## Background
A consumer brand wants a robot vacuum cleaner that also mops, with a dock that charges it and empties its dust. It is for homes with hard floors and rugs, on 100 V mains. Owners complain of daily bin emptying and of robots that lose their way in dark rooms. A contract appliance maker will build it. It has a tool room, metalworking, plastics and rubber shops, electronics and final assembly, and regional suppliers of castings, profiles, tubes, textiles, fasteners, motors, cells and sensors.

## Goals
- 300,000 sets a year, at no more than 110 US dollars ex works.
- Suction of 5,000 Pa at the robot's fan.
- Room for 180 ml of dust and 250 ml of water in the robot.
- One hour of cleaning at full suction per charge, at 0.25 m/s or more.
- With a full bin every day, the owner handles dust no more than once in two weeks.
- It navigates in the dark, and charges and empties even when parked 5 mm off centre.
- Fully loaded, it crosses door sills 18 mm high.

## Constraints
- Robot: at most 365 mm across its body and 115 mm high.
- Dock: at most 360 mm wide and 300 mm high. With the robot parked, the pair takes at most 530 mm from front to back.
- Robot and dock together: at most 7 kg.
- Mains: 100 V, with 650 W for emptying. The detachable cord has an IEC 60320 C17 connector.
- Safety to IEC 60335-1 and 60335-2-2, double insulated. Plastics that carry mains connections or house the battery are flame class V-0.
- Indoor use among hair, grit and spilt water.

# The design

## What the sill and the clock demand

The robot should weigh about 3 kg, plus 0.4 kg of dust and water: 33 N. A 70 mm wheel on the edge of an 18 mm sill has a lever of √(35² − 17²) = 30.6 mm. If the two wheels carry everything, each needs 16.5 N × 30.6 mm = 0.50 N·m.

At full suction I count 30 W for the fan, 12 W for the roller and about 15 W for the rest. An hour needs 57 Wh. Four 18650 cells hold 37 Wh and last 39 minutes, so the pack has eight: 14.4 V × 5.2 Ah = 75 Wh.

## Fitting robot, bag and motors into the limits

| Choice | Taken | Rejected | Why it loses |
|---|---|---|---|
| Parking | Robot's tail enters a bay under the bag | Robot stands in front of the dock | 328 + 212 = 540 mm deep; limit 530 |
| Dock motor | Under the bag's tub | Beside it | 282 + 110 = 392 mm wide; limit 360 |
| Robot's fan | Beside the dust bin | Behind the tank | Radius 160 + 62 = 222 mm; limit 182 |
| Navigation | Turning lidar ahead of the bin | Lidar above the bin | 70 + 47 + 4 = 121 mm high; limit 115 |
| | | Camera | Blind in the dark |
| Dock shell | 2.8 mm ABS | 0.8 mm sheet steel | Adds about 0.8 kg: 7.1 kg; limit 7 |
| Wheel drive | Brushed motor and moulded gears | Brushless hub motor | Dearer motor and driver, twice per robot |

The battery lies ahead of the axle. Its 390 g at 79 mm offsets most of the water's moment behind it.

## Wheels that reach down

Each gearbox is also the swing arm, which saves a separate arm. It hangs on a 4 mm rod, 55 mm ahead of the axle, and drops the wheel by 26.6 mm. With the mop on an 18 mm sill, the wheels can still reach the floor. The lift switch lets go only at 22 mm.

The spring has 0.7 mm wire and 46 coils, so it gives 0.28 N/mm. Stretched by 41.3 mm it pulls with 11.5 N on a 40 mm lever, which puts 8.4 N on the wheel. The two wheels then take 17 N of the empty robot's 29 N, so it still presses the arms against their upper stops. At full drop 4.0 N is left on each wheel. A spring of 0.8 mm wire and 53 coils would pull as hard at the top, but leave only 2.2 N.

Four stages give 31/13 × 33/12 × 40/13 × 36/12 = 60.5:1. The motor makes 12 V / 628 rad/s = 0.019 N·m/A. Limited to 0.77 A and at 70 % efficiency, the wheel gets 0.62 N·m against the 0.50 needed. At the last mesh, 0.6 N·m / 12.6 mm = 48 N bends the acetal teeth with roughly 42 MPa. The motor's full 1.5 A stall current would nearly double that and break them, so the limit stays.

Two 686 bearings carry the axle. The wheel is a cup round their boss, so its middle overhangs the nearer bearing by only 3 mm. The cup also keeps hair from the bearing.

## Roller, side brush and nose

The roller's 385 motor turns it at 1,300 rpm through 6.5:1. A current limit of 1.8 A gives about 0.15 N·m; normal sweeping should need 0.05. The housing floats by 4°, and a 688 and a 685 bearing carry the roller behind flanges that keep hair out. The side brush has a bought gearmotor, 180 rpm and 0.03 N·m.

The bumper's lowest edge is 18.7 mm above the floor, so an 18 mm sill passes under it. It then meets a 45° bevel on the bottom cover, which lifts the nose.

## One cassette for dust and water

Bin and tank share one drawer and one latch, which saves a second set. Below the filter the bin is 112 × 48 × 37.7 mm: 0.20 l. The tank holds about 0.31 l. The emptying tunnel, 40 × 17.7 mm, splits the tank's floor, so a welded channel beneath it drains both halves to the valve. A small pump feeds four outlets over the mop.

## Emptying under vacuum

The dock's 84 mm impeller at 30,000 rpm has a tip speed of 132 m/s, so its vacuum can't exceed about 1.2 × 132² = 21 kPa. Ribs stiffen tub and lid. The lid's 18 ribs stand 14 mm apart and then see little over 20 MPa. At 28 mm each would carry twice the load and see about 40 MPa, near the strength of ABS, and the lid could break inward.

The port seal's opening is 6.4 mm wider than the tunnel on each side. The charging tongues are 6 mm wide and meet 12 mm plates.

## Materials and processes

At 300,000 a year, tools pay for nearly every piece. Mouldings get 0.5 to 1° of draft on most walls, cored posts, and few slides.

| Pieces | Material | Process |
|---|---|---|
| Chassis, manifold, dock motor housing | PC-ABS V0 | Injection moulding |
| Robot's bottom cover, dock shell, base, bay wall | ABS V0 | Injection moulding |
| Robot's other shells, bumper, wheels, cassette, mop plate, dock lid, tub, ducts | ABS | Injection moulding |
| Bumper and beacon windows, light guide | PC | Injection moulding |
| Wheel arms, gear cases and their covers | PA6-GF30 | Injection moulding |
| Gears, caster fork, roller ends, latch | Acetal | Injection moulding |
| Caster roller | PA6 | Injection moulding |
| Tyres, roller blades, side brush | TPE | Overmoulding |
| Robot's lip seals, key pad; robot's exhaust boot, dock's port seal, motor cups and feet | Silicone; EPDM | Rubber moulding |
| Foams, felt pads, mop cloth, hook strips, side grip's pane | Foam, felt, fabric, PC | Die cutting |
| Axles | Stainless 303 | Turning, milling |
| Caster stem | C10C steel, zinc-plated | Cold heading |
| Suspension and latch springs | Spring steel; stainless 304 | Spring coiling |
| Contacts; charging pads; bumper leaf | Phosphor bronze; DC01; stainless 301 | Stamping |

Motors, fans, lidar, pump, battery, mains supply, sensors, bearings, filters and bag are bought.

## Leads and hoses

A 10 A fuse follows the battery; with every motor stalled the robot draws 6.5 A, or 7.2 A with the 40 W blower asked for below. Leads to the top shell and the dock's shell have loops, so they are plugged in before the shell is closed. Two silicone hoses, 3 × 5 mm, join tank, pump and manifold.

## Building and opening it

Wheel modules, roller unit and cassette are built aside. The chassis takes the caster from below, and sensors, pump, wheel modules, roller unit, fan and main board from above, then the cassette from behind and the top shell, screwed from below. Bumper, battery, bottom covers, roller guard, side brush and mop follow. The dock is stacked upward from its base. For a new battery, the side brush comes off and six screws free the bottom cover.

## Check against the brief

The faster blower and the sprung turret cap asked for below aren't in the model that follows yet, and the robot can't be released without them.

- **Suction 5,000 Pa: missed on paper.** The blower is sold with that rating, but its 48 mm impeller at 18,000 rpm has a tip speed of 45 m/s, and 1.2 × 45² is only 2.4 kPa. It needs over 25,000 rpm, where the same impeller would draw 30 × (25/18)³ = 80 W and cost the hour's run. The supplier must settle this first, with a faster, narrower impeller that draws at most 40 W. It moves less air, so its pick-up must be tested.
- **Dust and water:** met, 0.20 l and about 0.31 l.
- **Run time:** 67 minutes by calculation, as the 75 Wh then feed 40 + 27 = 67 W; to be tested.
- **Speed:** met, 82 rpm gives 0.30 m/s.
- **Two weeks:** met. The 5 l bag has about 3.7 l of room in the tub, enough for 18 bins.
- **Dark rooms:** the lidar needs no light; to be tested.
- **5 mm off centre:** met; each tongue keeps 4 mm of its plate, and the seal still covers the tunnel.
- **18 mm sill:** to be tested. Torque suffices. With the mop on the sill, the springs press each wheel down with 5.4 N, so at a friction of 0.7 the two pull with 7.6 N. If the mop bore the other 22 N alone, it would drag with 6.7 N at 0.3. With springs of 0.8 mm wire it would be 5.7 N against 7.5 N. The margin is thin, so grip may still fail. Climbing the edge itself would take a friction of 30.6 / 17 = 1.8, so there the tyres' 2.5 mm lugs must bite; if they slip, they must be made deeper.
- **Robot:** met, 328 mm across its body and 101 high; the soft side brush reaches beyond it.
- **Dock:** met, 322 mm wide at its foot and 269 high; 474 mm deep with the robot parked, or 489 if a brush arm points ahead.
- **Mass:** met, 6.3 kg.
- **Mains:** met; 100 V, 650 W motor, C18 inlet.
- **Safety:** to be tested; for double insulation, the creepage and clearances round the mains parts have yet to be worked out. The pieces that carry mains connections and the battery's pocket are V-0. So is the bottom cover, as it closes the pocket; in plain ABS it would miss that point.
- **Hair, grit and spilt water:** to be tested.
- **300,000 a year:** to be tested; the processes suit it, but the number of mould cavities isn't settled.
- **Cost:** not costed; parts, tools and labour have still to be priced against the 110 dollars. Brushed motors, arms that double as gearboxes and the shared cassette serve it.

Two more weak spots remain. The dock's lid still needs a test with a blocked port. The turret has no bump switch, so the robot can wedge itself under low furniture. Its cap must be sprung and given a switch before release.

design.py (build123d, millimetres) builds the pieces and their assembly, and ends with product, the parts list, where each made piece names the folder of its shop programs. Its other words: bodies: what moves as one, the first standing still; joins: how the copies of a body hold; joints: a tree, each at 0 in the pose drawn; stops: copies that meet at the end of a range; couples: gears, screws, belts and cables; followers: pushed along until they touch; rolls: how it runs on the floor; springs: their two ends; cables: drawn only; order: each copy with the way it comes from, and how far; show: about six seconds of the product at work; along: threaded on before the wire is fixed; bends: pressed aside as the other moves; yearly: how many are made in a year; spec: the ratings, loads, sizes and flows of such a product; drives: what moves each axis; tools: tool points with their payload. Part 1 of 5:

FILE: design.py
"""Lidar vacuum and mop robot, parked in its auto-empty dock. The robot faces -y; its centre is over the origin."""
import functools
import math

from build123d import *


# ---- Mouldings and screws
WALL = 2.2
DRAFT, DEEP_DRAFT = 1.0, 0.6
SIDES = (1, -1)  # the robot's left and right
LARGE = dict(d=2.9, length=9.5, head=5.5, high=2.4, pilot=2.3, clear=3.4, boss=6.2)  # thread-forming screw 2.9 x 9.5
SMALL = dict(d=2.2, length=6.5, head=4.2, high=1.8, pilot=1.75, clear=2.7, boss=4.8)  # thread-forming screw 2.2 x 6.5
RIDGE = 0.4  # the height of the 90 degree ridge at which an ultrasonic weld starts; the seams are drawn before it melts

# ---- Robot body
BODY_R, HEIGHT = 164, 101
BELLY_Z, BELLY_R, BELLY_SLOPE = 10, 112, 0.16
SKIRT_R, SKIRT_Z, RIM_Z, SKIRT_LEAN = 162.4, 21.5, 81.2, 0.033
SPLIT_Y = 14  # the top shell's skirt begins here
DECK_Z, DECK_TOP = 22.3, 24.5  # the chassis' front deck
FRONT_SHIFT, DECK_R, COVER_R, STRIP_R = 3.5, 153.5, 146.3, 150.5  # these edges stand back to let the bumper in
COVER_TOP, NOSE_BEVEL, NOSE_END, RAMP_CENTRE = 19.8, 45, -110, 28  # the bottom cover's rim, and the bevel on which it rides over a sill
STEP_X, STEP_Y = 70, -20
GAP_WALL_Y, GAP_WALL_Z = -15, 38
ROOF_Z, ROOF_TOP = 73, 75
PLATE_R, PLATE_Z, PLATE_TOP = 145, 79.3, 81.5
PLATE_HOOKS = [(70, -100), (75, 15), (50, 122)]  # and their mirror images
SHELL_POSTS, POST_TOP = [(s * x, y) for x, y in ((44, -139), (62, -44), (130.5, 78)) for s in SIDES], 64
COVER_SCREWS = [(50, -127), (-50, -127), (114, -79), (-73, -84), (-28, -52), (10, -52)]
CHASSIS_DRAINS, COVER_DRAIN = [(81, -15, 4), (-90, 13, 2)], (93, -72.5, 8)  # x, y and diameter
WHEEL_COVER_Y, WHEEL_COVER_SCREW = -70, (93, -25.5)
LABEL = (-32, 32, -47.5, -12.5)
GRILLE_Y, GRILLE_TOP, GROOVE_Y = (24.6, 76.6), 71, (28.7, 73)
GROOVES, GROOVE_Z, GROOVE_PITCH, GROOVE_HIGH = 7, 27.2, 6.67, 3.3
SPEAKER_AT, SPEAKER_D = (-147.5, 44.7, 38), 26

# ---- Bumper
BUMPER_END, BUMPER_TRAVEL, BUMPER_Z, BUMPER_TOP, BUMPER_WALL = 5, 4, 22.1, 82, 3
FLANGE_Z, FLANGE_R, ROOF_TONGUE = (75.6, 77.4), 148, 30  # the flange rides on the roof, and at the nose on a tongue of it
WINDOW_END, WINDOW_Z, WINDOW_WALL = -8, (35.6, 64.4), 2
STRIP_Z, STRIP_BEAD, STRIP_SCREW_R, STRIP_SCREW_ANGLES = 19.5, (1.6, 0.8), 156.6, (19.5, 49, 87.4)
STRIP_RAMP, BEAD_RAMP = (-158.5, 20), (-157, 30)
GUIDE_PEG = (149.3, 152.3, -13, -10)
BUMP_SWITCH, BUMP_SEAT = (61, -133), 28
LEAF_Y, LEAF_HALF, LEAF_Z, LEAF_T, LEAF_SCREW = -155, 42, (25, 31), 0.5, (0, -147.6)
LEAF_SEAT, LEAF_BEND, LEAF_NECK, LEAF_FOOT = 33.6, 2, 9, 2.8

# ---- Turret and keys
TURRET_Y, TURRET_R, TURRET_WINDOW, COLLAR_R = -25, 37.5, (83, 92.3), (35.3, 39.2)
TURRET_LEGS, LEG_WIDE, LEG_R, LEG_SCREW_R = (0, 120, 240), 4.6, 34, 43.5
LIDAR_EARS, LIDAR_SEAT = [(sx * 30, TURRET_Y + sy * 30) for sx in SIDES for sy in SIDES], 64
KEYS_Y, KEY_WIDE, POWER_KEY_D = (-97, -112, -131), 13, 21
KEY_BOARD, KEY_SCREWS = (-17, 17, -136, -84), [(12.5, -104), (-12.5, -104)]

# ---- Sensors
CLIFF_PLACES = [(a * s, r) for a, r in ((8.6, 148), (75.7, 150.5)) for s in SIDES]  # degrees from ahead, radius
CLIFF_LONG, CLIFF_WIDE = 24, 6
CARPET_AT, CARPET_D = (33, -129.5), 11
EYE_ANGLES, EYE_R, EYE_Z, EYE_PEG = (0, 32, -32, -54), 138, 46, -8  # obstacle and wall sensors
EYE_BOARD = (-12, 12, -9, 12)
PAD_AT, PAD_SIZE, PAD_Z, PAD_T, PAD_TAB, PAD_FOLD, PAD_RELIEF = (38, -114), (20, 12), 13, 0.4, 5, 2.6, 1.2
CONTACT_ANGLE, CONTACT_SCREW_R, CONTACT_WIDE, CONTACT_T, CONTACT_FOOT, CONTACT_FACE = 15, 136, 12, 0.4, 4, 4  # rear contacts
CONTACT_LEAD, CONTACT_LEAD_R, LEAD_HOLE, LEAD_NOTCH = (34, 52), 126, 8, 4  # their leads cross the cassette's bay above the roof
RECEIVER_ANGLE, RECEIVER_Z = 49.5, 54  # docking receivers
MOP_MAGNET, BIN_MAGNET = (-74, 63), (-34, 66)

# ---- Battery and main board
BATTERY, BATTERY_AT = (132, 37, 37), (0, -76.3, 14)
POCKET, POCKET_TOP = (-67.4, 67.4, -95.5, -57), 53
BOARD_Z, BOARD_T = 59.5, 1.6
BOARD_OUTLINE = [(-64, -124, 4), (74, -124, 4), (92, -106, 4), (92, -63, 4), (-64, -63, 4)]
BOARD_SCREWS = [(44, -106), (-44, -106), (57, -84), (-57, -84)]
FRONT_SOCKETS = {"right eye": -51.5, "right bumper": -41, "pads": -28, "middle eye": -8, "carpet": 20, "left bumper": 34, "left cliffs": 50, "left eye": 64}
REAR_SOCKETS = {"right wheel": -50, "battery": 42, "fan": 58, "left wheel": 78.5}
SIDE_SOCKETS = {"wall eye": -117, "right cliffs": -106, "side brush": -94.5}
TOP_SOCKETS = {"roller": (-33, -68), "rear": (-19, -68), "top": (-3, -68), "lidar": (12, -68), "contacts": (26, -68), "keys": (0, -79.5)}
BATTERY_LEAD, HALL_LEAD, SOCKET_PEG = (56, -60.5), (-34, 52), (REAR_SOCKETS["battery"], -68.6)

# ---- Wheel modules. Places in an arm are (back, up) from its pivot, and across from its inner face.
WHEEL_D, WHEEL_WIDE, TRACK, AXLE_Y, LUGS = 70, 18, 220, 3, 18
RIM_R, TREAD_R = 29.5, 32.5
ARM_X, PIVOT_Y, PIVOT_Z, DROP = (TRACK + WHEEL_WIDE) / 2 + 1, -52, 28, 28
WELL = [(99, 37.5), (99, -39), (119.4, -39), (119.4, -50), (138, -50), (138, 20), (121, 20), (121, 37.5)]
MODULE, MODULE_ROOF, MODULE_WALL = (97.3, 140, -64, 42), 59.5, 1.9
MODULE_SCREWS = [(93.6, 36), (144.2, 22), (122, -68.2)]
CASE_WALL, CASE_DEEP, CASE_LID = 1.8, 13.8, 1.7
ARM_MOTOR, ARM_AXLE = (5, 20.5), (AXLE_Y - PIVOT_Y, WHEEL_D / 2 - PIVOT_Z)
WHEEL_STAGES = [(0.5, 13, 31), (0.6, 12, 33), (0.6, 13, 40), (0.7, 12, 36)]  # module, pinion, wheel: 60.5 to 1
GEAR_SHIFT, BACKLASH, GEAR_FACE, GEAR_COLLAR, LOW_GEAR, HIGH_GEAR = 0.3, 0.12, 4, 0.6, 2.3, 7.6
ARM_SCREWS, ARM_HOOK, ARM_STOP = [(24, 24.5), (10, -1.2), (46, -8.6)], (2, 40), 60
PINION_W, SHAFT_OUT = LOW_GEAR - 0.4, 7  # a pinion's face and the end of the motor's shaft, from the motor's face
SPRING_X, SPRING_POST, SPRING_D, SPRING_WIRE = 130.4, (33, 67), 6.4, 0.7
DROP_SWITCH, DROP_RAMP, PLUNGER_TRAVEL = (MODULE[1] - 0.1, 0, 33.5), 74, 1  # it lets go when the wheel hangs 22 out
AXLE_D, AXLE_SQUARE, AXLE_COLLAR, AXLE_ENDS, AXLE_SEATS, AXLE_THREAD = 6, 4.6, 7.5, (-15, 13.2), (-9.4, -3.2), (6, 8.5)
HUB_PLAY = 0.2  # between the wheel's hub and its bearing, so that the end screw doesn't load the balls
WHEEL_MOTOR = dict(d=24.4, long=31, boss=6.4, shaft=2, holes=17, thread=3, tapped=4)  # 370 frame

# ---- Caster
CASTER_Y, CASTER_TRAIL, CASTER_D, CASTER_WIDE, CUP_R = -120, 5, 28, 24, 21.5
CUP_Z, CASTER_ROOF, STEM_D, STEM_Z, STEM_HEAD, STEM_GROOVE = 19, 34.2, 4, (28.6, 45), (6.6, 1), 43.15

# ---- Roller unit. Places in its gear case are (ahead, up) from the roller's axis.
ROLLER_Y, ROLLER_R, ROLLER_X, CORE_R = 15, 19.5, (-70, 75), 9
CHEVRON, BLADE_T, CROSSBARS = 4.5, 2.1, (-23, 25)
ROLLER_BAY, GUARD_OPENING = (-80.5, 90.5, -10.5, 52.5), (-72, 77, -2, 32)
TROUGH_R, TROUGH_X, TROUGH_Z = 20.6, (-78, 88.2), 11.2
FLOAT_PIVOT, FLOAT_X, FLOAT, CLAMP_SCREW, CLAMP_Z = (-40, 30), 40, 4, (46, -32), 32.8
FLOAT_STOP = (58, 15.5, 46)  # two pegs under the roof take the robot's weight when the roller rides a step
NECK_X, NECK_Z, NECK_END = 30, (20, 38), 50
GUARD_CLIPS, REAR_CLIPS, CLIP_Z = (-42, 42), (-52, 56), 22
SCRAPER_SCREWS, SCRAPER_Y = (-66, -23, 25, 70), 41
ROLLER_MOTOR_AT, ROLLER_GEAR_AT = (21.8, 31.1), (7.4, 31.1)
ROLLER_TEETH, ROLLER_MODULE = (12, 36, 13, 34, 28), 0.6  # 6.5 to 1
ROLLER_CASE_SCREWS, ROLLER_EARS = [(23, 16.5), (-5, 23.8), (15.2, 42.8)], [(-11.8, 22.8), (-18.6, 17.4)]
ROLLER_MOTOR = dict(d=27.7, long=38, boss=10, shaft=2.3, holes=16, thread=2.5, tapped=4)  # 385 frame

# ---- Side brush
BRUSH_AT, BRUSH_R, BRUSH_ARM_R, BRUSH_ARMS, BRUSH_SEAT = (-96, -93), 86, 36, (62, 182, 302), 15.5
BRUSH_MOTOR, BRUSH_EARS, BRUSH_DRIVE_Z = (11, 17), [(19.5, -2), (3, -19.5), (-11.5, 19.5)], 30
BRUSH_SQUARE, BRUSH_BARB, HUB_Z = 5, (19.2, 0.45), (7.6, 21)  # the hub snaps onto a square shaft with a neck

# ---- Cassette: dust bin in front
CASSETTE_R, CASSETTE_Z, CASSETTE_TOP, CASSETTE_END, CASSETTE_LID = 160.3, 12.3, 68, 94.5, 2
BIN_X, BIN_Y, BIN_BACK, BIN_RIM, TANK_Y, FILTER_Z, FILTER_X = 59, 58, 109.3, 66, 110.5, 52, 27.8
INLET, OUTLET, TUNNEL, FLAP_HOLE = (-26, 26, 25, 39), (62, 92, 58.5), (-20, 20, 14.3, 32), (-16, 16, 16.5, 26)
BIN_HINGE, BIN_LUG, BIN_PIN, BIN_OPEN = (55, 63.6), (44, 48), (2, 12), 105
LATCH_Y, LATCH_Z, LATCH_TAB, LATCH_TRAVEL, HOOK_Y = (149, 157.2), 48, 25, 3.5, 158
FILL_AT, VALVE_AT, LATCH_SPRING = (76, 123.5), (-80, 22), (4.8, 0.5)
CASSETTE_OUT, APRON, CASSETTE_FOOT = 130, 2, (0, 100)  # drawn out so far, it is clear of the robot with its lid open
SUMP, CHANNEL_Y, CHANNEL_DRAIN, SEAT_DEEP = (-86, -74, 113.1, 123.5), 119.5, 26, 0.8  # a channel under the floor leads from both halves of the tank to the valve
BAY_X, BAY_Y, BAY_TOP = 58.7, 109.5, 54
BIN_LEAD_IN, RIB_LEAD_IN, COUPLING_LEAD_IN = 2.6, 8, (0.4, 1)  # they guide the cassette onto the floor, under the roof's ribs and onto the coupling

# ---- Fan and water feed
FAN_AT, FAN_R, FAN_Z, DUCT_Z, DUCT_FACE = (93.5, 75), 31, (27, 52.7), (55.5, 70.5), BIN_X + 1.8
DUCT_SCREWS, FAN_PORT, BOOT_MOUTH, BOOT_WALL = [(64, 105), (108, 35.5)], (-26, -4), (44.5, 25, 59), 1.2
PUMP_Z, PUMP_SCREWS = 20, [(-92.5, 62), (-92.5, 79)]
WATER_Y, WATER_INLET, WATER_OUTLETS = 86, -66.5, (-60, -34, 34, 60)

# ---- Mop
MOP_R, MOP_Y, MOP_X, MOP_Z, CLOTH_T, TAPE_T = 159.5, 57, 140, 3, 2, 1
MOP_HOOK, MOP_WELLS, MOP_HOLES = (111, 84), [(34, 86), (90, 107)], [(36, 135)]
MOP_PEG = (111, 65)

# ---- Dock, about its own centre
DOCK_Y, DOCK_WIDE, DOCK_DEEP, DOCK_HIGH, DOCK_WALL = 202.5, 320, 210, 269, 2.8
DOCK_DRAFT = 0.55  # the upright walls lean in by this
DOCK_Z, SHOULDER_Z, DOCK_DECK, NECK_TOP, LID_Z = 7, 256.4, 263.2, 265.6, 266
DOCK_BOW, DOCK_CORNERS, NECK_INSET, FINGER_INSET = 700, (32, 22), 3.5, 7
DOCK_BAY_X, DOCK_BAY_Z, CHEEK_END, BAY_APEX, BAY_SEAM = 139.5, 126, (134, -72), -36.5, 87
FEET, FOOT_D = [(s * 143, y) for y in (-52, 69) for s in SIDES], 31
VENTS, VENT_Y, VENT_Z, VENT_PITCH, VENT_HIGH = 11, (-8.5, 45.5), 19.5, 5.45, 2.4
GRIP_Y, GRIP_Z, GRIP_DEEP = (21, 68), (146, 218), 8.5
LAMP_Z, LAMP_LONG = 246.5, 17
LID_HINGE, LID_LUGS, LID_OPEN = (99.5, 262.5), [(116.5, 124.6), (129.4, 137.5)], 105
HINGE_X, HINGE_PIN, HINGE_BACK, LID_RIBS, LID_RIB_PITCH, LID_RIB_DEEP = (112, 142), (2.5, 30), 3.3, 18, 14, 7
BASE_TOP, TUB_Z, TUB_X, TUB_Y, TUB_TOP, TUB_RIBS, TUB_RIB_PITCH = 9.8, 128.5, 141, 62, 263.8, 9, 28
TUB_POSTS = [(-127, -46), (127, -46), (-28, 50), (28, 50), (129, 42)]
TUB_EARS = [(s * x, y) for x, y in ((146.5, -45), (146.5, 5), (75, 68)) for s in SIDES]
TURBINE_AT, TURBINE_R, TURBINE_Z, CAN_R, CAN_TOP = (-88, 22), 47.5, (16, 116), 55, 124.3
CAN_SCREWS = [(-54, 71), (-54, -27), (-122, 71)]
RISER_X, RISER_Y, RISER_Z, RISER_SCREWS = 20, (74, 96), (208, 232), [(-25, -8), (-28, 72)]
BAY_SCREW_X, BAY_RIBS, WINDOW_STOPS = (-100, -62, 62, 100), (30, 81, 118), (60, 110)
BEACON_AT, BEACON_Z, BEACON_SPLAY, BEACON_MASK, EYE_LED = (20, -9.5), 114, 17, (19, -29.5), (7.3, -10.2)  # places of the emitters' tips, and the mask's edge
TONGUE_WIDE, TONGUE_T, TONGUE_R, TONGUE_Z, CONTACT_POST = 6, 0.5, 180, (72, 80.5), 40  # the dock's contacts
TONGUE_FREE = 5  # degrees by which a free leaf leans toward the robot: parked, it is bent back 3.3 and presses with 1.2 N
CAGE_R, CAGE_HIGH, CAGE_FINS, PORT_LIP = 33.2, 18, 12, (-27.4, 27.4, 11.9, 35.9)
SUPPLY, SUPPLY_AT, CONTROL_AT, CONTROL = (76, 51, 24), (88, 0), (78, 56), (76, 50)
MAINS_SOCKETS = {"inlet": (24, 19), "supply": (24, -19), "motor": (7, 19)}  # on the dock's board
DOCK_SOCKETS = {"20 V": (-11, -20), "contacts": (-22, -20), "left beacon": (-31.5, -13), "right beacon": (-31.5, -5), "lid": (-32.5, 3), "bag": (-32.5, 11), "lamp": (-24, 20)}
DOCK_BOSS_Z, LID_SWITCH, BAG_SWITCH = 16, (-40, 80), (37, -18)  # the bag's switch lies beside the port, behind the card collar
MAINS_X, INLET_WIDE, INLET_HIGH = 100, 27, 20


# ---------------------------------------------------------------- sketches and features
def outline(*corners):
    """A face through corners (x, y), or (x, y, radius) where a corner is round."""
    points, spans, edges = [Vector(*c[:2]) for c in corners], [], []
    for i, (corner, p) in enumerate(zip(corners, points)):
        if len(corner) < 3 or not corner[2]:
            spans.append((p,))
            continue
        a, b = (points[i - 1] - p).normalized(), (points[(i + 1) % len(points)] - p).normalized()
        half, r = math.radians(a.get_angle(b)) / 2, corner[2]
        spans.append((p + a * (r / math.tan(half)), p + (a + b).normalized() * (r / math.sin(half) - r), p + b * (r / math.tan(half))))
    for span, following in zip(spans, spans[1:] + spans[:1]):
        if len(span) == 3:
            edges.append(Edge.make_three_point_arc(*span))
        if (span[-1] - following[0]).length > 1e-6:
            edges.append(Edge.make_line(span[-1], following[0]))
    face = Face(Wire(edges))
    return face if face.normal_at().Z > 0 else -face


def block(x0, x1, y0, y1, r=0):
    return outline((x0, y0, r), (x1, y0, r), (x1, y1, r), (x0, y1, r))


def grown(box, by):
    return box[0] - by, box[1] + by, box[2] - by, box[3] + by


def disc(r, x=0, y=0):
    """A circle's face, with its seam at the back."""
    return Face(Wire.make_circle(r, Plane((x, y, 0), x_dir=(0, 1, 0), z_dir=(0, 0, 1))))


def polar(r, degrees, about=(0, 0)):
    return about[0] + r * math.cos(math.radians(degrees)), about[1] + r * math.sin(math.radians(degrees))


def bearing_of(p, q):
    return math.degrees(math.atan2(q[1] - p[1], q[0] - p[0]))


def band(*circles):
    """The face inside a taut band round circles (x, y, r), given counter-clockwise."""
    pairs = list(zip(circles, circles[1:] + circles[:1]))
    ways = [bearing_of(a, b) - math.degrees(math.acos((a[2] - b[2]) / math.dist(a[:2], b[:2]))) for a, b in pairs]
    edges = []
    for (a, b), come, go in zip(pairs, ways[-1:] + ways, ways):
        edges.append(Edge.make_three_point_arc(polar(a[2], come, a), polar(a[2], come + (go - come) % 360 / 2, a), polar(a[2], go, a)))
        edges.append(Edge.make_line(polar(a[2], go, a), polar(b[2], go, b)))
    return Face(Wire(edges))


def slot(p, q, wide):
    return band((*p, wide / 2), (*q, wide / 2))


def pull(sketch, a, b, draft=DRAFT, axis="Z"):
    """A sketch extruded from a, where it has its size, to b; it narrows by the draft. Across X it is drawn in (y, z), across Y in (x, z)."""
    plane, way = {"Z": (Plane.XY, 1), "X": (Plane.YZ, 1), "Y": (Plane.XZ, -1)}[axis]
    (face,) = sketch.faces()
    solid = Solid.extrude(Pos(0, 0, way * a) * face, (0, 0, way * (b - a)))
    if draft:
        sides = [f for f in solid.faces() if abs(f.normal_at().Z) < 0.5]
        solid = solid.draft(sides, Plane((0, 0, way * a), z_dir=(0, 0, way * (b - a))), draft)
    return plane.location * solid


def slab(x0, x1, y0, y1, z0, z1, draft=0):
    return pull(block(x0, x1, y0, y1), z0, z1, draft)


def peg(x, y, d, a, b, draft=DRAFT, axis="Z"):
    return pull(disc(d / 2, x, y), a, b, draft, axis)


def bore(x, y, d, a, b, axis="Z"):
    return peg(x, y, d, a, b, 0, axis)


def pilot(x, y, screw, a, b, axis="Z"):
    """The cored hole for a thread-forming screw that enters at a."""
    return peg(x, y, screw["pilot"] + 0.01 * abs(b - a), a, b, DEEP_DRAFT, axis)


def lead_in(x, y, d, mouth, way, by=0.3, axis="Z"):
    """The 30 degree chamfer on a hole's mouth; way (1 or -1) points into the hole."""
    return peg(x, y, d + 2 * by, mouth, mouth + 2 * way * by, 30, axis)


def weld_ridge(seam, z, way):
    """The ridge along a weld; seam(d) is the face inside its middle line, shrunk by d."""
    return pull(seam(-RIDGE - 0.05) - seam(RIDGE + 0.05), z, z + way * RIDGE, 45)


def section(*corners):
    """A half section (radius, z), for a revolve about Z."""
    return Plane.YZ.location * outline(*corners)


def turned(*corners):
    return Solid.revolve(section(*corners), 360, Axis.Z)


def both(*solids):
    """Features with their mirror images on the other side."""
    return [*solids, *(s.mirror(Plane.YZ) for s in solids)]


def ahead(degrees, r=0, z=0):
    """A place r from the robot's centre, so many degrees to the left of ahead; its -y points outward."""
    return Rot(0, 0, degrees) * Pos(0, -r, z)


def contact_angle(side):
    """Where a charging contact lies. The feed is on the robot's left, in the robot and in the dock."""
    return 180 - side * CONTACT_ANGLE


def xy(place):
    return place.position.X, place.position.Y


def cut(*tools):
    add(list(tools), mode=Mode.SUBTRACT)


def keep(tool):
    add(tool, mode=Mode.INTERSECT)


def join(*features):
    add(list(features))


def post(x, y, top, foot):
    """A hollow post for a small screw, and the hole that cores it from below."""
    return peg(x, y, 7.4, top, foot, -DEEP_DRAFT), [peg(x, y, 3.8, top - 7, foot - 6, -DEEP_DRAFT), pilot(x, y, SMALL, top, top - 7.5)]


# ---------------------------------------------------------------- robot body
def belly_z(r):
    return BELLY_Z + max(r - BELLY_R, 0) * BELLY_SLOPE


def above_belly(lift=0, top=90):
    """All that lies above the dished underside, raised by lift."""
    return turned((0, BELLY_Z + lift), (BELLY_R, BELLY_Z + lift), (175, belly_z(175) + lift), (175, top), (0, top))


def above_ramp(y, degrees, z=STRIP_Z, top=90):
    """All that lies above a ramp that rises ahead through (y, z); it runs out toward the sides."""
    r, run = RAMP_CENTRE - y, 1 / math.tan(math.radians(degrees))
    return Pos(0, RAMP_CENTRE) * turned((0, 0), (r - z * run, 0), (r + (top - z) * run, top), (0, top))


def skirt_r(z):
    return SKIRT_R - (z - SKIRT_Z) * SKIRT_LEAN


def skirt_cone(inset=0):
    return turned((0, 0), (skirt_r(0) - inset, 0), (skirt_r(90) - inset, 90), (0, 90))


def front_disc(r):
    return disc(r, 0, FRONT_SHIFT)


def front_zone(inset=0):
    """The part of the underside that the bottom covers close."""
    x, y, centre = STEP_X - inset, STEP_Y - inset, ROLLER_BAY[2] - inset
    return outline((-170, -170), (170, -170), (170, y), (x, y), (x, centre), (-x, centre), (-x, y), (-170, y))


def cliff_pocket(angle, r, more, a, b, draft=0):
    return ahead(angle, r) * pull(block(*grown((-CLIFF_LONG / 2, CLIFF_LONG / 2, -CLIFF_WIDE / 2, CLIFF_WIDE / 2), more), 1 + more), a, b, draft)


@functools.cache
def chassis_room(wall=WALL):
    """The inside of the chassis' tub, behind the front deck."""
    middle = pull(front_disc(COVER_R - wall) & block(-170, 170, STEP_Y + wall, SPLIT_Y + 6), DECK_TOP + 1, 5)
    rear = pull(disc(skirt_r(SKIRT_Z) - 1.2 - wall) & block(-170, 170, SPLIT_Y + wall, 170), DECK_TOP + 1, 5)
    return (middle + rear) & above_belly(wall)


def battery_pocket():
    return pull(block(*POCKET, 3), DECK_Z - 1, POCKET_TOP, DEEP_DRAFT)


def caster_pocket():
    return peg(0, CASTER_Y, 2 * CUP_R + 2, DECK_Z - 1, CASTER_ROOF)


def gear_hump(inset=0):
    """The bulge in the belly under the roller's gear case."""
    return pull(block(-98.9 + 1.6 * inset, ROLLER_BAY[0] + 3, 1 + inset, 29 - inset), BELLY_Z + 2.4, 6 + inset) & bore(ROLLER_Y, 27, 42 - 2 * inset, -101, -70, "X")


def chassis_posts():
    """Posts for the sensor boards, the main board and the fan duct."""
    eyes = [post(*xy(ahead(a, EYE_R)), EYE_Z, DECK_TOP - 1) for a in EYE_ANGLES[1:]]
    return eyes + [post(x, y, BOARD_Z, DECK_TOP - 1) for x, y in BOARD_SCREWS[:2]] + [post(*DUCT_SCREWS[0], DUCT_Z[1] - 1.8, 12)]


def post_cores():
    return [peg(x, y, 6.4, POST_TOP - 2, 8, -DEEP_DRAFT) for x, y in SHELL_POSTS]


def cover_seat(x, y):
    """The height at which a cover's screw head bears."""
    return round(belly_z(math.hypot(x, y)) + 3.2, 1)


def make_chassis():
    rim_r, floor = skirt_r(SKIRT_Z) - 1.2, above_belly(1)
    with BuildPart() as chassis:
        # Tub behind, deck in front
        add(pull(disc(rim_r) & block(-170, 170, SPLIT_Y, 170), SKIRT_Z, 5, 3))
        add(pull(front_disc(COVER_R) & block(-170, 170, STEP_Y, SPLIT_Y + 1), DECK_Z, 5))
        keep(above_belly())
        add(pull(front_disc(DECK_R) & block(-170, 170, -170, SPLIT_Y + WALL), DECK_Z, DECK_TOP, 0))
        add(pull(front_disc(DECK_R) & block(-170, 170, SPLIT_Y, SPLIT_Y + WALL), SKIRT_Z - 1, DECK_Z, 0))
        join(*(cliff_pocket(a, r, 1.5, DECK_Z, DECK_TOP) for a, r in CLIFF_PLACES))
        cut(chassis_room(), slab(-STEP_X, STEP_X, STEP_Y - 1, ROLLER_BAY[2] + 1, 5, DECK_Z), slab(-STEP_X, STEP_X, STEP_Y + WALL, 0, 5, 30))
        add(pull(front_disc(DECK_R) - front_disc(DECK_R - WALL) & block(0, 170, GAP_WALL_Y, SPLIT_Y + 2), DECK_TOP, GAP_WALL_Z - 0.1))
        add(pull(front_disc(DECK_R) - front_disc(DECK_R - WALL) & block(-170, 0, GAP_WALL_Y, SPLIT_Y + 2), DECK_TOP, GAP_WALL_Z - 0.1))
        join(*both(slab(*GUIDE_PEG, STRIP_Z + 0.2, DECK_Z + 1)))
        # Walls of the wheel wells
        x0, x1, _, y1 = MODULE
        join(*both(pull(outline((x0 - 0.3, STEP_Y + 1), (x0 + 1.7, STEP_Y + 1), (x0 + 1.7, y1 - 2), (x1 - 1.6, y1 - 2), (x1 - 1.6, STEP_Y + 1), (x1 + 0.4, STEP_Y + 1), (x1 + 0.4, y1), (x0 - 0.3, y1)), 11, DECK_TOP, DEEP_DRAFT) & floor))
        for (x, y), wall in zip(MODULE_SCREWS, (x0 + 0.7, x1 - 0.6)):
            r, far = LARGE["boss"] / 2 - 0.2, x + math.copysign(LARGE["boss"] / 2 - 0.2, x - wall)
            join(*both(pull(outline((wall, y - r), (wall, y + r), (far, y + r, 2.8), (far, y - r, 2.8)), DECK_TOP, 11, -DEEP_DRAFT) & floor))
        join(*both(peg(*MODULE_SCREWS[2], LARGE["boss"], DECK_Z + 1, 17), peg(*WHEEL_COVER_SCREW, LARGE["boss"], DECK_Z + 1, cover_seat(*WHEEL_COVER_SCREW) + 1.8)))
        # Battery and caster pockets
        join(pull(block(*grown(POCKET, WALL), 5), DECK_TOP - 1, POCKET_TOP + WALL, DEEP_DRAFT), peg(0, CASTER_Y, 2 * (CUP_R + 1 + WALL), DECK_TOP - 1, CASTER_ROOF + WALL))
        join(peg(0, CASTER_Y, 8.6, CASTER_ROOF + 1, STEM_GROOVE - 0.5), peg(0, -EYE_R, SMALL["boss"] + 0.6, CASTER_ROOF + 1, EYE_Z), pull(block(-2.6, 2.6, LEAF_SCREW[1] - 2.4, CASTER_Y - CUP_R - 2, 1), DECK_Z, LEAF_SEAT))
        # Posts and bosses
        join(*(peg(x, y, 10, POST_TOP, DECK_Z if y < 0 else 11, -DEEP_DRAFT) & floor for x, y in SHELL_POSTS), *(solid & floor for solid, _ in chassis_posts()))
        for a in EYE_ANGLES:
            foot = CASTER_ROOF + 1 if a == 0 else DECK_TOP - 1
            join(ahead(a, EYE_R) * pull(slot((-2.4, 0), (EYE_PEG - 0.6, 0), 2.4), EYE_Z, foot, -DEEP_DRAFT), ahead(a, EYE_R) * bore(EYE_PEG, 0, 1.9, EYE_Z, EYE_Z + 2))
        join(*(peg(x, y, SMALL["boss"] + 0.4, POCKET_TOP + 1, BOARD_Z) for x, y in BOARD_SCREWS[2:]))
        join(*(peg(x, y, LARGE["boss"], DECK_Z + 1, cover_seat(x, y) + 1.8) for x, y in COVER_SCREWS), *(peg(x, y, LARGE["boss"], DECK_Z + 1, 28.5) for x, y in COVER_SCREWS[:3]))
        join(*(peg(BRUSH_AT[0] + x, BRUSH_AT[1] + y, SMALL["boss"] + 0.4, DECK_TOP - 1, BRUSH_DRIVE_Z) for x, y in BRUSH_EARS))
        join(*both(peg(BUMP_SWITCH[0], BUMP_SWITCH[1] + 7, SMALL["boss"] + 0.4, DECK_TOP - 1, BUMP_SEAT)))
        # Saddles of the roller housing's pivots
        py, pz = FLOAT_PIVOT
        join(*both(pull(block(FLOAT_X + 2, FLOAT_X + 5.2, py - 5.5, CLAMP_SCREW[1] + 1), DECK_TOP - 1, CLAMP_Z), peg(*CLAMP_SCREW, SMALL["boss"] + 0.6, DECK_TOP - 1, CLAMP_Z)))
        cut(*both(pull(band((py, pz, 2.65), (py, pz + 10, 3)), FLOAT_X, FLOAT_X + 6, 0, "X")))
        # Cassette bay, fan seat, pump bosses and the water spigot
        end = polar(154.5, 90 - RECEIVER_ANGLE - 3.5)
        bay = outline((BAY_X, BIN_Y - 1), (BAY_X + 2.6, BIN_Y - 1), (BAY_X + 2.6, BAY_Y - 2.6), (110, BAY_Y - 2.6), (110, BAY_Y), (BAY_X, BAY_Y))
        join(*both(pull(bay, 11, BAY_TOP, DEEP_DRAFT) & floor, pull(slot((108.6, BAY_Y - 1.6), end, 2.6), 11, RECEIVER_Z, DEEP_DRAFT) & floor))
        join(*both(pull(block(44, BAY_X + 2, BIN_Y - 2.6, BIN_Y - 0.4), 11, 18)))
        join(*(pull(arc, 11, FAN_Z[0] - 2.2) & floor for arc in ((disc(27.2, *FAN_AT) - disc(25, *FAN_AT)) & block(0, 170, FAN_AT[1] - 20, FAN_AT[1] + 20)).faces()))
        join(*(pull(block(FAN_AT[0] + 31.5, FAN_AT[0] + 35, FAN_AT[1] + a, FAN_AT[1] + b), 38, 11, -DEEP_DRAFT) & floor for a, b in ((FAN_PORT[0] - BOOT_WALL - 1.8, FAN_PORT[0] - BOOT_WALL - 0.2), (FAN_PORT[1] + BOOT_WALL + 0.2, 0))))
        join(*(pull(slot(polar(14.1, a, FAN_AT), polar(19, a, FAN_AT), 1.8), 11, FAN_Z[0] - 2.5) & floor for a in (0, 120, 240)))
        join(*(peg(x, y, SMALL["boss"] + 0.6, 11, PUMP_Z) & floor for x, y in PUMP_SCREWS), peg(WATER_INLET, WATER_Y, 3.8, 11, 19), gear_hump())
        # Openings
        cut(battery_pocket(), caster_pocket(), peg(0, CASTER_Y, STEM_D + 0.15, STEM_GROOVE, CASTER_ROOF - 1, -DEEP_DRAFT), Pos(*BATTERY_LEAD) * slab(-6, 6, -2.5, 2.5, POCKET_TOP - 1, POCKET_TOP + 4))
        cut(slab(*ROLLER_BAY, 5, 12.6), gear_hump(1.4), *both(pull(outline(*WELL) & block(90, 150, STEP_Y, 50), 5, 21, 0) & (above_belly(-3) - above_belly(WALL + 0.2))))
        cut(*both(pull(block(x0 + 1.9, x1 - 1.8, MODULE[2] + 2, STEP_Y + WALL + 1), DECK_Z - 0.01, 26, 0), pull(block(99, 138, STEP_Y - 1, STEP_Y + WALL + 1), 9, 26, -DRAFT)))
        cassette = outline((-BAY_X, 92), (BAY_X, 92), (BAY_X, BAY_Y), (170, BAY_Y), (170, 170), (-170, 170), (-170, BAY_Y), (-BAY_X, BAY_Y))
        cut(pull(cassette, 11, 30, -DEEP_DRAFT), pull(cassette, 5, 11, 0), pull(block(-170, 170, CASSETTE_END - 0.8, 170) - disc(156.6), 15, 30, -DRAFT))
        cut(*(cliff_pocket(a, r, 0.1, DECK_Z - 1, DECK_TOP + 1) for a, r in CLIFF_PLACES), bore(*CARPET_AT, CARPET_D + 0.2, DECK_Z - 1, DECK_TOP + 1), bore(*BRUSH_AT, 15, DECK_Z - 1, DECK_TOP + 1))
        cut(*both(slab(BUMP_SWITCH[0] - 1.6, BUMP_SWITCH[0] + 1.6, -145, BUMP_SWITCH[1] + 0.5, DECK_Z - 1, DECK_TOP + 1), slab(PAD_AT[0] - 6, PAD_AT[0] - 1, PAD_AT[1] - 2, PAD_AT[1] + 2, DECK_Z - 1, DECK_TOP + 1)))
        cut(*both(slab(MOP_HOOK[0] - 4.3, MOP_HOOK[0] + 4.3, MOP_HOOK[1] - 1.7, MOP_HOOK[1] + 0.8, 12, 18), bore(*MOP_PEG, 4.1, 10, 17)), *(bore(*drain, 5, 14) for drain in CHASSIS_DRAINS), peg(WATER_INLET, WATER_Y, 1.8, 9, 20, DEEP_DRAFT))
        cut(bore(*VALVE_AT, 6, BAY_Y - 4, BAY_Y + 1, "Y"), pull(manifold_plan(-0.2), BELLY_Z, BELLY_Z + SEAT_DEEP))
        # Screw holes
        cut(*post_cores(), *(bore(x, y, LARGE["clear"], POST_TOP - 3, POST_TOP + 1) for x, y in SHELL_POSTS), *(hole for _, holes in chassis_posts() for hole in holes))
        cut(*(pilot(x, y, LARGE, cover_seat(x, y) + 1.7, 29) for x, y in COVER_SCREWS), *both(pilot(*WHEEL_COVER_SCREW, LARGE, 14, 26), *(pilot(x, y, LARGE, DECK_TOP, 16.4) for x, y in MODULE_SCREWS)))
        small = [(0, -EYE_R, EYE_Z), (*LEAF_SCREW, LEAF_SEAT), *((x, y, BOARD_Z) for x, y in BOARD_SCREWS[2:]), *((x, y, PUMP_Z) for x, y in PUMP_SCREWS)]
        small += [(BRUSH_AT[0] + x, BRUSH_AT[1] + y, BRUSH_DRIVE_Z) for x, y in BRUSH_EARS] + [(s * CLAMP_SCREW[0], CLAMP_SCREW[1], CLAMP_Z) for s in SIDES]
        small += [(s * BUMP_SWITCH[0], BUMP_SWITCH[1] + 7, BUMP_SEAT) for s in SIDES]
        cut(*(pilot(x, y, SMALL, z, z - (6.8 if z in (LEAF_SEAT, BUMP_SEAT) else 5.6)) for x, y, z in small))
    return chassis.part


def brush_dish(lift=0):
    """The hollow in the belly in which the side brush turns."""
    return Pos(*BRUSH_AT, lift) * turned((0, 0), (29, 0), (29, BELLY_Z - 0.2), (15.5, BRUSH_SEAT), (0, BRUSH_SEAT))


def pad_seat(more=0):
    return block(*grown((PAD_AT[0] - PAD_SIZE[0] / 2, PAD_AT[0] + PAD_SIZE[0] / 2, PAD_AT[1] - PAD_SIZE[1] / 2, PAD_AT[1] + PAD_SIZE[1] / 2), more), 1 + more / 2)


def wheel_cover_plan(more=0):
    return outline((STEP_X - more, STEP_Y + 5), (STEP_X - more, WHEEL_COVER_Y - more, 2), (150, WHEEL_COVER_Y - more), (150, STEP_Y + 5))


def screw_well(x, y):
    """A sunk seat for a cover's screw: its cup, and the holes in it."""
    seat = cover_seat(x, y)
    return peg(x, y, 9.6, BELLY_Z, seat + 1.8, 3) & (above_belly(0.5) - brush_dish(0.5)), [peg(x, y, 6.2, seat, 5, -2), bore(x, y, LARGE["clear"], seat - 1, seat + 3)]


def bottom_cover_plan(inset=0):
    return (front_disc(COVER_R - inset) + disc(16 - inset, *BRUSH_AT)) & front_zone(0.2 - 3 * bool(inset))


def nose_bevel(lift=0):
    """The bevel from the belly up to the bumper's strip."""
    return slab(-200, 200, -200, NOSE_END, 1, 60) - above_ramp(FRONT_SHIFT - COVER_R, NOSE_BEVEL, STRIP_Z + lift)


@functools.cache
def bottom_cover_room():
    return (pull(bottom_cover_plan(1.8), 5, 30, 0) & above_belly(2)) - brush_dish(2) - nose_bevel(2.5)


def make_bottom_cover():
    with BuildPart() as cover:
        add(pull(bottom_cover_plan(), 5, COVER_TOP, 0))
        keep(above_belly())
        cut(bottom_cover_room(), brush_dish())
        add(Pos(*BRUSH_AT) * turned((13.6, BRUSH_SEAT - 1.2), (15.2, BRUSH_SEAT - 1.2), (15.8, BRUSH_SEAT + 1), (13.4, BRUSH_SEAT + 1)))
        join(*both(pull(pad_seat(3.4), PAD_Z + 2, BELLY_Z, -20) & above_belly(0.5), pull(pad_seat(1), PAD_Z + 1, PAD_Z, 0)), *(screw_well(x, y)[0] for x, y in COVER_SCREWS))
        join(*(pull(block(-50, 50, y - 0.8, y + 0.8), BELLY_Z + 1, 17) for y in (POCKET[2] - 0.3, POCKET[3] + 0.3)))
        cut(nose_bevel(), *both(pull(pad_seat(1.6), PAD_Z, 8, -20)), *(hole for x, y in COVER_SCREWS for hole in screw_well(x, y)[1]))
        cut(*both(*(slab(PAD_AT[0] - PAD_TAB / 2 - 0.1, PAD_AT[0] + PAD_TAB / 2 + 0.1, y - 0.55, y + 0.55, 12, 16) for y in (PAD_AT[1] - 5.8, PAD_AT[1] + 5.8))))
        cut(peg(0, CASTER_Y, 2 * CUP_R + 1.9, 5, 22), bore(*BRUSH_AT, 15, 5, 22), bore(*CARPET_AT, CARPET_D + 0.6, 5, 22), *both(bore(*COVER_DRAIN, 5, 22)))
        cut(*(cliff_pocket(a, r, 0.6, 5, 22) for a, r in CLIFF_PLACES[:2]), *both(pull(wheel_cover_plan(), 5, 22, 0)), pull(block(*LABEL, 2), 9, BELLY_Z + 0.4, 0))
        cut(*(pull(slot((x, -5), (x, -13.5), 16), 5, 14, 0) for x in GUARD_CLIPS), slab(-7.5, 7.5, -150, CASTER_Y - CUP_R + 2, 5, 22))
    return cover.part


def make_left_wheel_cover():
    cup, holes = screw_well(*WHEEL_COVER_SCREW)
    with BuildPart() as cover:
        extrude(wheel_cover_plan(-0.3) & front_disc(COVER_R) & block(0, 138, -100, STEP_Y - 0.2), 25, dir=(0, 0, 1))
        keep(above_belly() - above_belly(2))
        join(cup, *(peg(x, y, 3, belly_z(math.hypot(x, y)) + 1, DECK_Z) for x, y in ((76, -62), (108, -66))))
        cut(*holes, pull(outline(*WELL), 5, 25, 0), slab(119.4, 140, -58, -49, 5, 25))
    return cover.part


def make_right_wheel_cover():
    with BuildPart() as cover:
        add(make_left_wheel_cover().mirror(Plane.YZ))
    return cover.part


def grille_notch(more=0):
    (y0, y1), r = GRILLE_Y, 2.5 + more
    return outline((y0 - more - 0.35, 10), (y1 + more + 0.35, 10), (y1 + more - 0.25, GRILLE_TOP + more, r), (y0 - more + 0.25, GRILLE_TOP + more, r))


def shell_room():
    return turned((0, 10), (skirt_r(10) - 2.4, 10), (skirt_r(ROOF_Z) - 2.4, ROOF_Z, 1), (0, ROOF_Z))


def leg_screws():
    return [polar(LEG_SCREW_R, a - 90, (0, TURRET_Y)) for a in TURRET_LEGS]


def roof_plan():
    return front_disc(DECK_R - 0.4) + (disc(DECK_R) & block(-ROOF_TONGUE, ROOF_TONGUE, -170, 0))

def make_top_shell():
    rear = block(-170, 170, SPLIT_Y, 170)
    with BuildPart() as shell:
        # Skirt and rim behind, roof all over
        revolve(section((0, SKIRT_Z), (SKIRT_R, SKIRT_Z), (skirt_r(76.5), 76.5, 1), (158, RIM_Z, 0.6), (156.8, RIM_Z, 0.4), (156.3, ROOF_TOP), (0, ROOF_TOP)), Axis.Z)
        keep(pull(rear, SKIRT_Z, 90, DEEP_DRAFT))
        cut(shell_room())
        add(pull(roof_plan(), ROOF_Z, ROOF_TOP, 0))
        wall = turned((DECK_R - 2.4, GAP_WALL_Z), (DECK_R, GAP_WALL_Z), (DECK_R - 0.4, ROOF_Z + 1), (DECK_R - 2.8, ROOF_Z + 1))
        add(Pos(0, FRONT_SHIFT) * wall & pull(block(-170, 170, GAP_WALL_Y - 0.4, SPLIT_Y + 2.6), ROOF_Z + 1, GAP_WALL_Z, DEEP_DRAFT))
        ends = pull(outline((SPLIT_Y, SKIRT_Z), (SPLIT_Y + 1.8, SKIRT_Z), (SPLIT_Y + 3, ROOF_Z + 1), (SPLIT_Y + 0.55, ROOF_Z + 1)), -165, 165, 0, "X")
        add((ends & skirt_cone(1)) - peg(0, FRONT_SHIFT, 2 * DECK_R + 0.6, SKIRT_Z, ROOF_Z, 1.3))
        # Ribs under the top plate, the turret's collar, and bosses
        add(pull(disc(PLATE_R - 1.5) - disc(PLATE_R - 3.5), ROOF_TOP, PLATE_Z))
        notches = [ahead(contact_angle(s)) * block(-LEAD_NOTCH / 2, LEAD_NOTCH / 2, -100, 0) for s in SIDES]
        join(*(pull(arc, ROOF_TOP, PLATE_Z) for arc in (disc(91) - disc(89.4) - block(-22, 22, -100, 0) - notches).faces()))
        join(*(Rot(0, 0, a) * pull(block(90.5, PLATE_R - 3, -0.7, 0.7), ROOF_TOP, PLATE_Z) for a in (0, 45, 90, 135, 180, 205, 335)))
        add(Pos(0, TURRET_Y) * turned((COLLAR_R[0], ROOF_Z), (COLLAR_R[1] + 0.1, ROOF_Z), (COLLAR_R[1], PLATE_TOP + 0.3), (COLLAR_R[0] + 0.9, TURRET_WINDOW[0]), (COLLAR_R[0] + 0.2, TURRET_WINDOW[0])))
        join(*(peg(x, y, LARGE["boss"] + 0.3, ROOF_Z, POST_TOP) for x, y in SHELL_POSTS), *(peg(x, y, SMALL["boss"] + 0.4, ROOF_Z, LIDAR_SEAT) for x, y in LIDAR_EARS))
        join(*(peg(x, y, SMALL["boss"], ROOF_Z, 69.6) for x, y in leg_screws() + KEY_SCREWS), *(peg(*xy(ahead(contact_angle(s), CONTACT_SCREW_R)), SMALL["boss"], ROOF_TOP, PLATE_Z) for s in SIDES))
        rib_end, rib_z = BIN_BACK - 1.3 + RIB_LEAD_IN, CASSETTE_TOP + CASSETTE_LID + 0.1
        ramp = pull(outline((rib_end - 2 * RIB_LEAD_IN, 2 * rib_z - ROOF_Z), (rib_end, 2 * rib_z - ROOF_Z), (rib_end, ROOF_Z)), 0, BIN_X, 0, "X")
        join(*both(pull(block(BIN_X - 7.8, BIN_X - 6.2, BIN_Y, rib_end), ROOF_Z, rib_z) - ramp))  # these press the bin's lid onto its seal
        join(*both(peg(*FLOAT_STOP[:2], 4.6, ROOF_Z, FLOAT_STOP[2], DEEP_DRAFT)))
        # Openings
        cut(bore(0, TURRET_Y, 2 * COLLAR_R[0], 70, ROOF_TOP), *(Pos(0, TURRET_Y) * ahead(a) * slab(-LEG_WIDE / 2 - 0.25, LEG_WIDE / 2 + 0.25, -41, -34, ROOF_TOP, 85, -DRAFT) for a in TURRET_LEGS))
        x = math.sqrt(skirt_r(45) ** 2 - (CASSETTE_END - 0.8) ** 2)
        mouth = outline((-x - 0.3, SKIRT_Z - 1), (x + 0.3, SKIRT_Z - 1), (x - 1, CASSETTE_TOP + 2.3, 1.5), (1 - x, CASSETTE_TOP + 2.3, 1.5))
        cut(pull(mouth, 80, 170, 0, "Y") - shell_room(), *both(pull(grille_notch(0.15), 130, 170, 0, "X") - shell_room()))
        cut(*(ahead(contact_angle(s)) * slab(-CONTACT_WIDE / 2 - 0.3, CONTACT_WIDE / 2 + 0.3, -165, -155, 69, ROOF_Z) for s in SIDES))
        cut(*both(*(slab(x - 2.2, x + 0.1, y - 4.3, y + 4.3, ROOF_Z - 1, ROOF_TOP + 0.1) for x, y in PLATE_HOOKS)), slab(-4.5, 4.5, KEY_BOARD[3] + 1, KEY_BOARD[3] + 8, ROOF_Z - 1, ROOF_TOP + 1))
        cut(*(bore(x, y, LEAD_HOLE, ROOF_Z - 1, ROOF_TOP + 1) for x, y in (HALL_LEAD, CONTACT_LEAD, *(xy(ahead(contact_angle(s), CONTACT_LEAD_R)) for s in SIDES))))
        cut(*(pilot(x, y, LARGE, POST_TOP, ROOF_Z - 0.5) for x, y in SHELL_POSTS), *(pilot(x, y, SMALL, LIDAR_SEAT, 71) for x, y in LIDAR_EARS), *(pilot(x, y, SMALL, ROOF_TOP, 69) for x, y in leg_screws() + KEY_SCREWS))
        cut(*(pilot(*xy(ahead(contact_angle(s), CONTACT_SCREW_R)), SMALL, ROOF_Z, PLATE_Z + 0.1) for s in SIDES))
    return shell.part


def keyhole(more=0):
    return disc(POWER_KEY_D / 2 + more, 0, KEYS_Y[2]) + block(-KEY_WIDE / 2 - more, KEY_WIDE / 2 + more, KEYS_Y[2], KEYS_Y[0] + 7 + more, 2 + more)


def make_top_plate():
    with BuildPart() as plate:
        revolve(section((0, PLATE_Z), (PLATE_R, PLATE_Z), (PLATE_R - 0.1, PLATE_TOP, 1), (0, PLATE_TOP)), Axis.Z)
        cut(bore(0, TURRET_Y, 2 * COLLAR_R[1] + 0.7, PLATE_Z, PLATE_TOP), pull(keyhole(0.2), PLATE_Z, PLATE_TOP, 0))
        for x, y in PLATE_HOOKS:
            hook = outline((x - 1.4, PLATE_Z), (x - 1.2, ROOF_Z - 2.2), (x - 0.4, ROOF_Z - 2.2), (x + 0.6, ROOF_Z - 0.6), (x + 0.6, ROOF_Z), (x, ROOF_Z), (x, PLATE_Z))
            join(*both(pull(hook, y - 5, y + 5, 0, "Y") & pull(block(x - 3, x + 3, y - 4, y + 4), PLATE_Z, ROOF_Z - 3)))
    return plate.part


def make_key_pad():
    """Three keys on a thin web; the web stands on a skirt, and a plunger under each key meets its switch."""
    plan = block(-9.6, 9.6, KEYS_Y[2] - 9, KEYS_Y[0] + 9, 4)
    with BuildPart() as pad:
        add(pull(keyhole(), PLATE_Z, PLATE_TOP, 0))
        add(pull(plan, PLATE_Z, PLATE_Z - 0.8, 0))
        join(*both(slab(8, 9.6, KEYS_Y[2] - 4, KEYS_Y[0] + 5, ROOF_TOP + 1, PLATE_Z - 0.4)), *(peg(0, y, 3, PLATE_Z, ROOF_TOP + 2.7) for y in KEYS_Y))
        cut(*(slab(-8, 8, y - 0.3, y + 0.3, PLATE_TOP - 0.8, PLATE_TOP) for y in (KEYS_Y[0] - 7.5, KEYS_Y[1] - 8)))
    return pad.part


def turret_leg_sides():
    return pull(block(-LEG_WIDE / 2, LEG_WIDE / 2, -45, -30), ROOF_TOP, HEIGHT - 1, -DEEP_DRAFT)


def turret_foot():
    return outline((-2.2, -38), (-2.2, -39.8), (-3.2, -41.2), (-3.2, -LEG_SCREW_R - 3.2, 2), (3.2, -LEG_SCREW_R - 3.2, 2), (3.2, -41.2), (2.2, -39.8), (2.2, -38))


def make_turret_cap():
    low, high = TURRET_WINDOW
    with BuildPart() as cap:
        revolve(section((0, HEIGHT), (TURRET_R - 2, HEIGHT), (TURRET_R - 0.4, HEIGHT - 1.4, 1), (TURRET_R, high), (TURRET_R - 2, high), (TURRET_R - 2.3, HEIGHT - 2, 1), (0, HEIGHT - 2)), Axis.Z)
        leg = outline((-LEG_R, HEIGHT - 1.5), (1.5 - TURRET_R, HEIGHT - 1.5), (0.1 - TURRET_R, high + 0.3), (-TURRET_R - 0.3, low + 1), (-COLLAR_R[1], PLATE_TOP + 0.3),
                      (-COLLAR_R[1] - 0.1, ROOF_TOP), (-LEG_R - 0.3, ROOF_TOP))
        for a in TURRET_LEGS:
            add(ahead(a) * (pull(leg, -3, 3, 0, "X") & turret_leg_sides()))
            add(ahead(a) * pull(turret_foot(), ROOF_TOP, ROOF_TOP + 2, 0))
            cut(ahead(a) * bore(0, -LEG_SCREW_R, SMALL["clear"], ROOF_TOP, ROOF_TOP + 3))
    return cap.part


def grille_panel(open_to):
    """A flank panel with seven grooves, on the robot's left; they go right through inside open_to."""
    (y0, y1), (g0, g1) = GRILLE_Y, GROOVE_Y
    grooves = [pull(slot((g0 + GROOVE_HIGH / 2, z), (g1 - GROOVE_HIGH / 2, z), GROOVE_HIGH), 170, 130, 0, "X") for z in (GROOVE_Z + k * GROOVE_PITCH for k in range(GROOVES))]
    with BuildPart() as panel:
        add(pull(grille_notch() & block(0, 90, SKIRT_Z, 90), 130, 170, 0, "X") & (skirt_cone() - skirt_cone(2.5)))
        join(*(pull(block(y - 2.2, y + 2.2, SKIRT_Z + 1, GRILLE_TOP - 3), 130, 170, 0, "X") & (skirt_cone(2.5) - skirt_cone(3.7)) for y in (y0, y1)))
        cut(*(g - skirt_cone(0.8) for g in grooves))
        cut(*(g & open_to for g in grooves if g.distance_to(open_to) == 0))
    return panel.part


def make_exhaust_grille():
    with BuildPart() as grille:
        add(grille_panel(slab(120, 180, 36, 66, 22, 64)))
    return grille.part


def make_speaker_grille():
    x, y, z = SPEAKER_AT
    with BuildPart() as grille:
        add(grille_panel(bore(y, z, SPEAKER_D, 120, 180, "X")).mirror(Plane.YZ))
        add(pull(disc(SPEAKER_D / 2 + 2.3, y, z) - disc(SPEAKER_D / 2 + 0.5, y, z), x + 0.01, -165, -DEEP_DRAFT, "X") & skirt_cone(1.6))
    return grille.part


# ---------------------------------------------------------------- bumper
def bumper_r(z):
    return 163 - (z - BUMPER_Z) * 0.036


def bumper_cone(inset):
    return turned((0, 10), (bumper_r(10) - inset, 10), (bumper_r(FLANGE_Z[0]) - inset, FLANGE_Z[0]), (0, FLANGE_Z[0]))


def strip_screws():
    return [xy(ahead(s * a, STRIP_SCREW_R)) for a in STRIP_SCREW_ANGLES for s in SIDES]


def make_bumper():
    (sill, head), (flange, ledge) = WINDOW_Z, FLANGE_Z
    foot, top = (outline((-w, -STRIP_SCREW_R + w, 2), (-w, BUMPER_WALL - bumper_r(z) - 0.1), (1.6 - w, WINDOW_WALL - bumper_r(z)), (w - 1.6, WINDOW_WALL - bumper_r(z)), (w, BUMPER_WALL - bumper_r(z) - 0.1), (w, -STRIP_SCREW_R + w, 2))
                 for w, z in ((2.3, BUMPER_Z), (2.9, flange + 0.5)))
    mullion = Solid.make_loft([Pos(0, 0, BUMPER_Z) * foot.outer_wire(), Pos(0, 0, flange + 0.5) * top.outer_wire()], ruled=True)
    mullions = [ahead(s * a) * mullion & bumper_cone(WINDOW_WALL + 0.05) for a in STRIP_SCREW_ANGLES for s in SIDES]
    with BuildPart() as bumper:
        revolve(section((bumper_r(BUMPER_Z) - BUMPER_WALL, BUMPER_Z), (bumper_r(BUMPER_Z), BUMPER_Z), (bumper_r(77), 77, 1), (158.4, BUMPER_TOP, 0.6), (157, BUMPER_TOP, 0.4), (156.6, ledge),
                        (FLANGE_R, ledge), (FLANGE_R, flange + 0.8), (FLANGE_R + 1.5, flange), (bumper_r(flange) - BUMPER_WALL, flange)), Axis.Z)
        keep(pull(block(-170, 170, -170, BUMPER_END), BUMPER_Z, 90, DEEP_DRAFT))
        # The rib that meets walls, and the lip over the window
        add(turned((162, 24.4), (BODY_R, 25.2, 0.4), (BODY_R - 0.2, 30.4, 0.6), (162, 31.6)) & slab(-170, 170, -170, WINDOW_END, 20, 40))
        add(turned((160.6, head), (162.3, head), (162.2, head + 1.4, 0.5), (160.6, head + 3)) & slab(-170, 170, -170, WINDOW_END, 60, 70))
        cut(slab(-170, 170, -170, WINDOW_END, sill, head) - bumper_cone(WINDOW_WALL), slab(-170, 170, -170, WINDOW_END - 5, sill + 2.6, head - 2.6))
        join(*mullions)
        cut(*(pilot(x, y, SMALL, BUMPER_Z, BUMPER_Z + 7) for x, y in strip_screws()))
    return bumper.part


def make_bumper_window():
    sill, head = WINDOW_Z[0] + 0.1, WINDOW_Z[1] - 0.1
    with BuildPart() as window:
        revolve(section((bumper_r(sill) - WINDOW_WALL, sill), (bumper_r(sill), sill), (bumper_r(head), head), (bumper_r(head) - WINDOW_WALL, head)), Axis.Z)
        keep(slab(-170, 170, -170, WINDOW_END - 0.1, sill, 70, DEEP_DRAFT))
    return window.part


def strip_room(more=0):
    """All that lies inside the bumper's strip, with its notches for the side brush and the cliff sensors."""
    brushes = [slot((s * BRUSH_AT[0], BRUSH_AT[1]), (s * BRUSH_AT[0], BRUSH_AT[1] - BUMPER_TRAVEL), 33 + 2 * more) for s in SIDES]
    sensor = block(*grown((-CLIFF_LONG / 2, CLIFF_LONG / 2, -CLIFF_WIDE / 2, CLIFF_WIDE / 2), 0.6 + more), 1.6 + more)
    return front_disc(STRIP_R + more) + brushes + [Pos(0, -dy) * ahead(a, r) * sensor for a, r in CLIFF_PLACES for dy in (0, BUMPER_TRAVEL)]


def make_bumper_strip():
    (x0, x1, y0, y1), (bead, proud) = GUIDE_PEG, STRIP_BEAD
    with BuildPart() as strip:
        revolve(section((140, STRIP_Z), (161.4, STRIP_Z, 1), (162.2, BUMPER_Z), (140, BUMPER_Z)), Axis.Z)
        keep(above_ramp(*STRIP_RAMP))
        add(pull(strip_room(bead), STRIP_Z, STRIP_Z - proud, 0) & above_ramp(*BEAD_RAMP))
        keep(slab(-170, 170, -170, BUMPER_END, 10, 30))
        cut(pull(strip_room(), BUMPER_Z, STRIP_Z - proud, -DRAFT), *both(slab(x0 - 3, x1 + 0.45, y0 - BUMPER_TRAVEL, y1, 10, 30), pull(outline((147, -5), (157, BUMPER_END), (147, BUMPER_END)), 10, 30, 0)))
        join(*both(pull(block(BUMP_SWITCH[0] - 0.8, BUMP_SWITCH[0] + 0.8, -144, BUMP_SWITCH[1] - 4), STRIP_Z + 1, 33)))
        cut(*(bore(x, y, SMALL["clear"], STRIP_Z, BUMPER_Z) for x, y in strip_screws()), *(bore(x, y, SMALL["head"] + 0.5, STRIP_Z, STRIP_Z + 1.3) for x, y in strip_screws()))
    return strip.part


def bent_strip(thick, radius, *corners):
    """The edge view of a strip through corners on its middle line, with that inside radius at each bend."""
    ways = [Vector(*q) - Vector(*p) for p, q in zip(corners, corners[1:])]
    normals = [Vector(-w.Y, w.X).normalized() for w in ways]
    sides = []
    for s in SIDES:
        side = [Vector(*corners[0]) + normals[0] * (s * thick / 2)]
        for p, a, b in zip(corners[1:], normals, normals[1:]):
            at = Vector(*p) + (a + b) * (s * thick / 2 / (1 + a.dot(b)))
            side.append((at.X, at.Y, radius + thick * (s * a.cross(b).Z < 0)))
        side.append(Vector(*corners[-1]) + normals[-1] * (s * thick / 2))
        sides.append([(p.X, p.Y) if isinstance(p, Vector) else p for p in side])
    return outline(*sides[0], *sides[1][::-1])


def make_bumper_spring():
    """A leaf with two wings; their tips press on the bumper."""
    top, y = LEAF_SEAT + LEAF_T / 2, LEAF_Y + LEAF_T / 2
    with BuildPart() as leaf:
        add(pull(bent_strip(LEAF_T, LEAF_BEND, (LEAF_SCREW[1] + LEAF_FOOT, top), (y, top), (y, LEAF_Z[0])), -LEAF_NECK / 2, LEAF_NECK / 2, 0, "X"))
        add(pull(block(-LEAF_HALF, LEAF_HALF, *LEAF_Z, 1), LEAF_Y, LEAF_Y + LEAF_T, 0, "Y"))
        cut(bore(*LEAF_SCREW, SMALL["clear"], 30, 40))
    return leaf.part
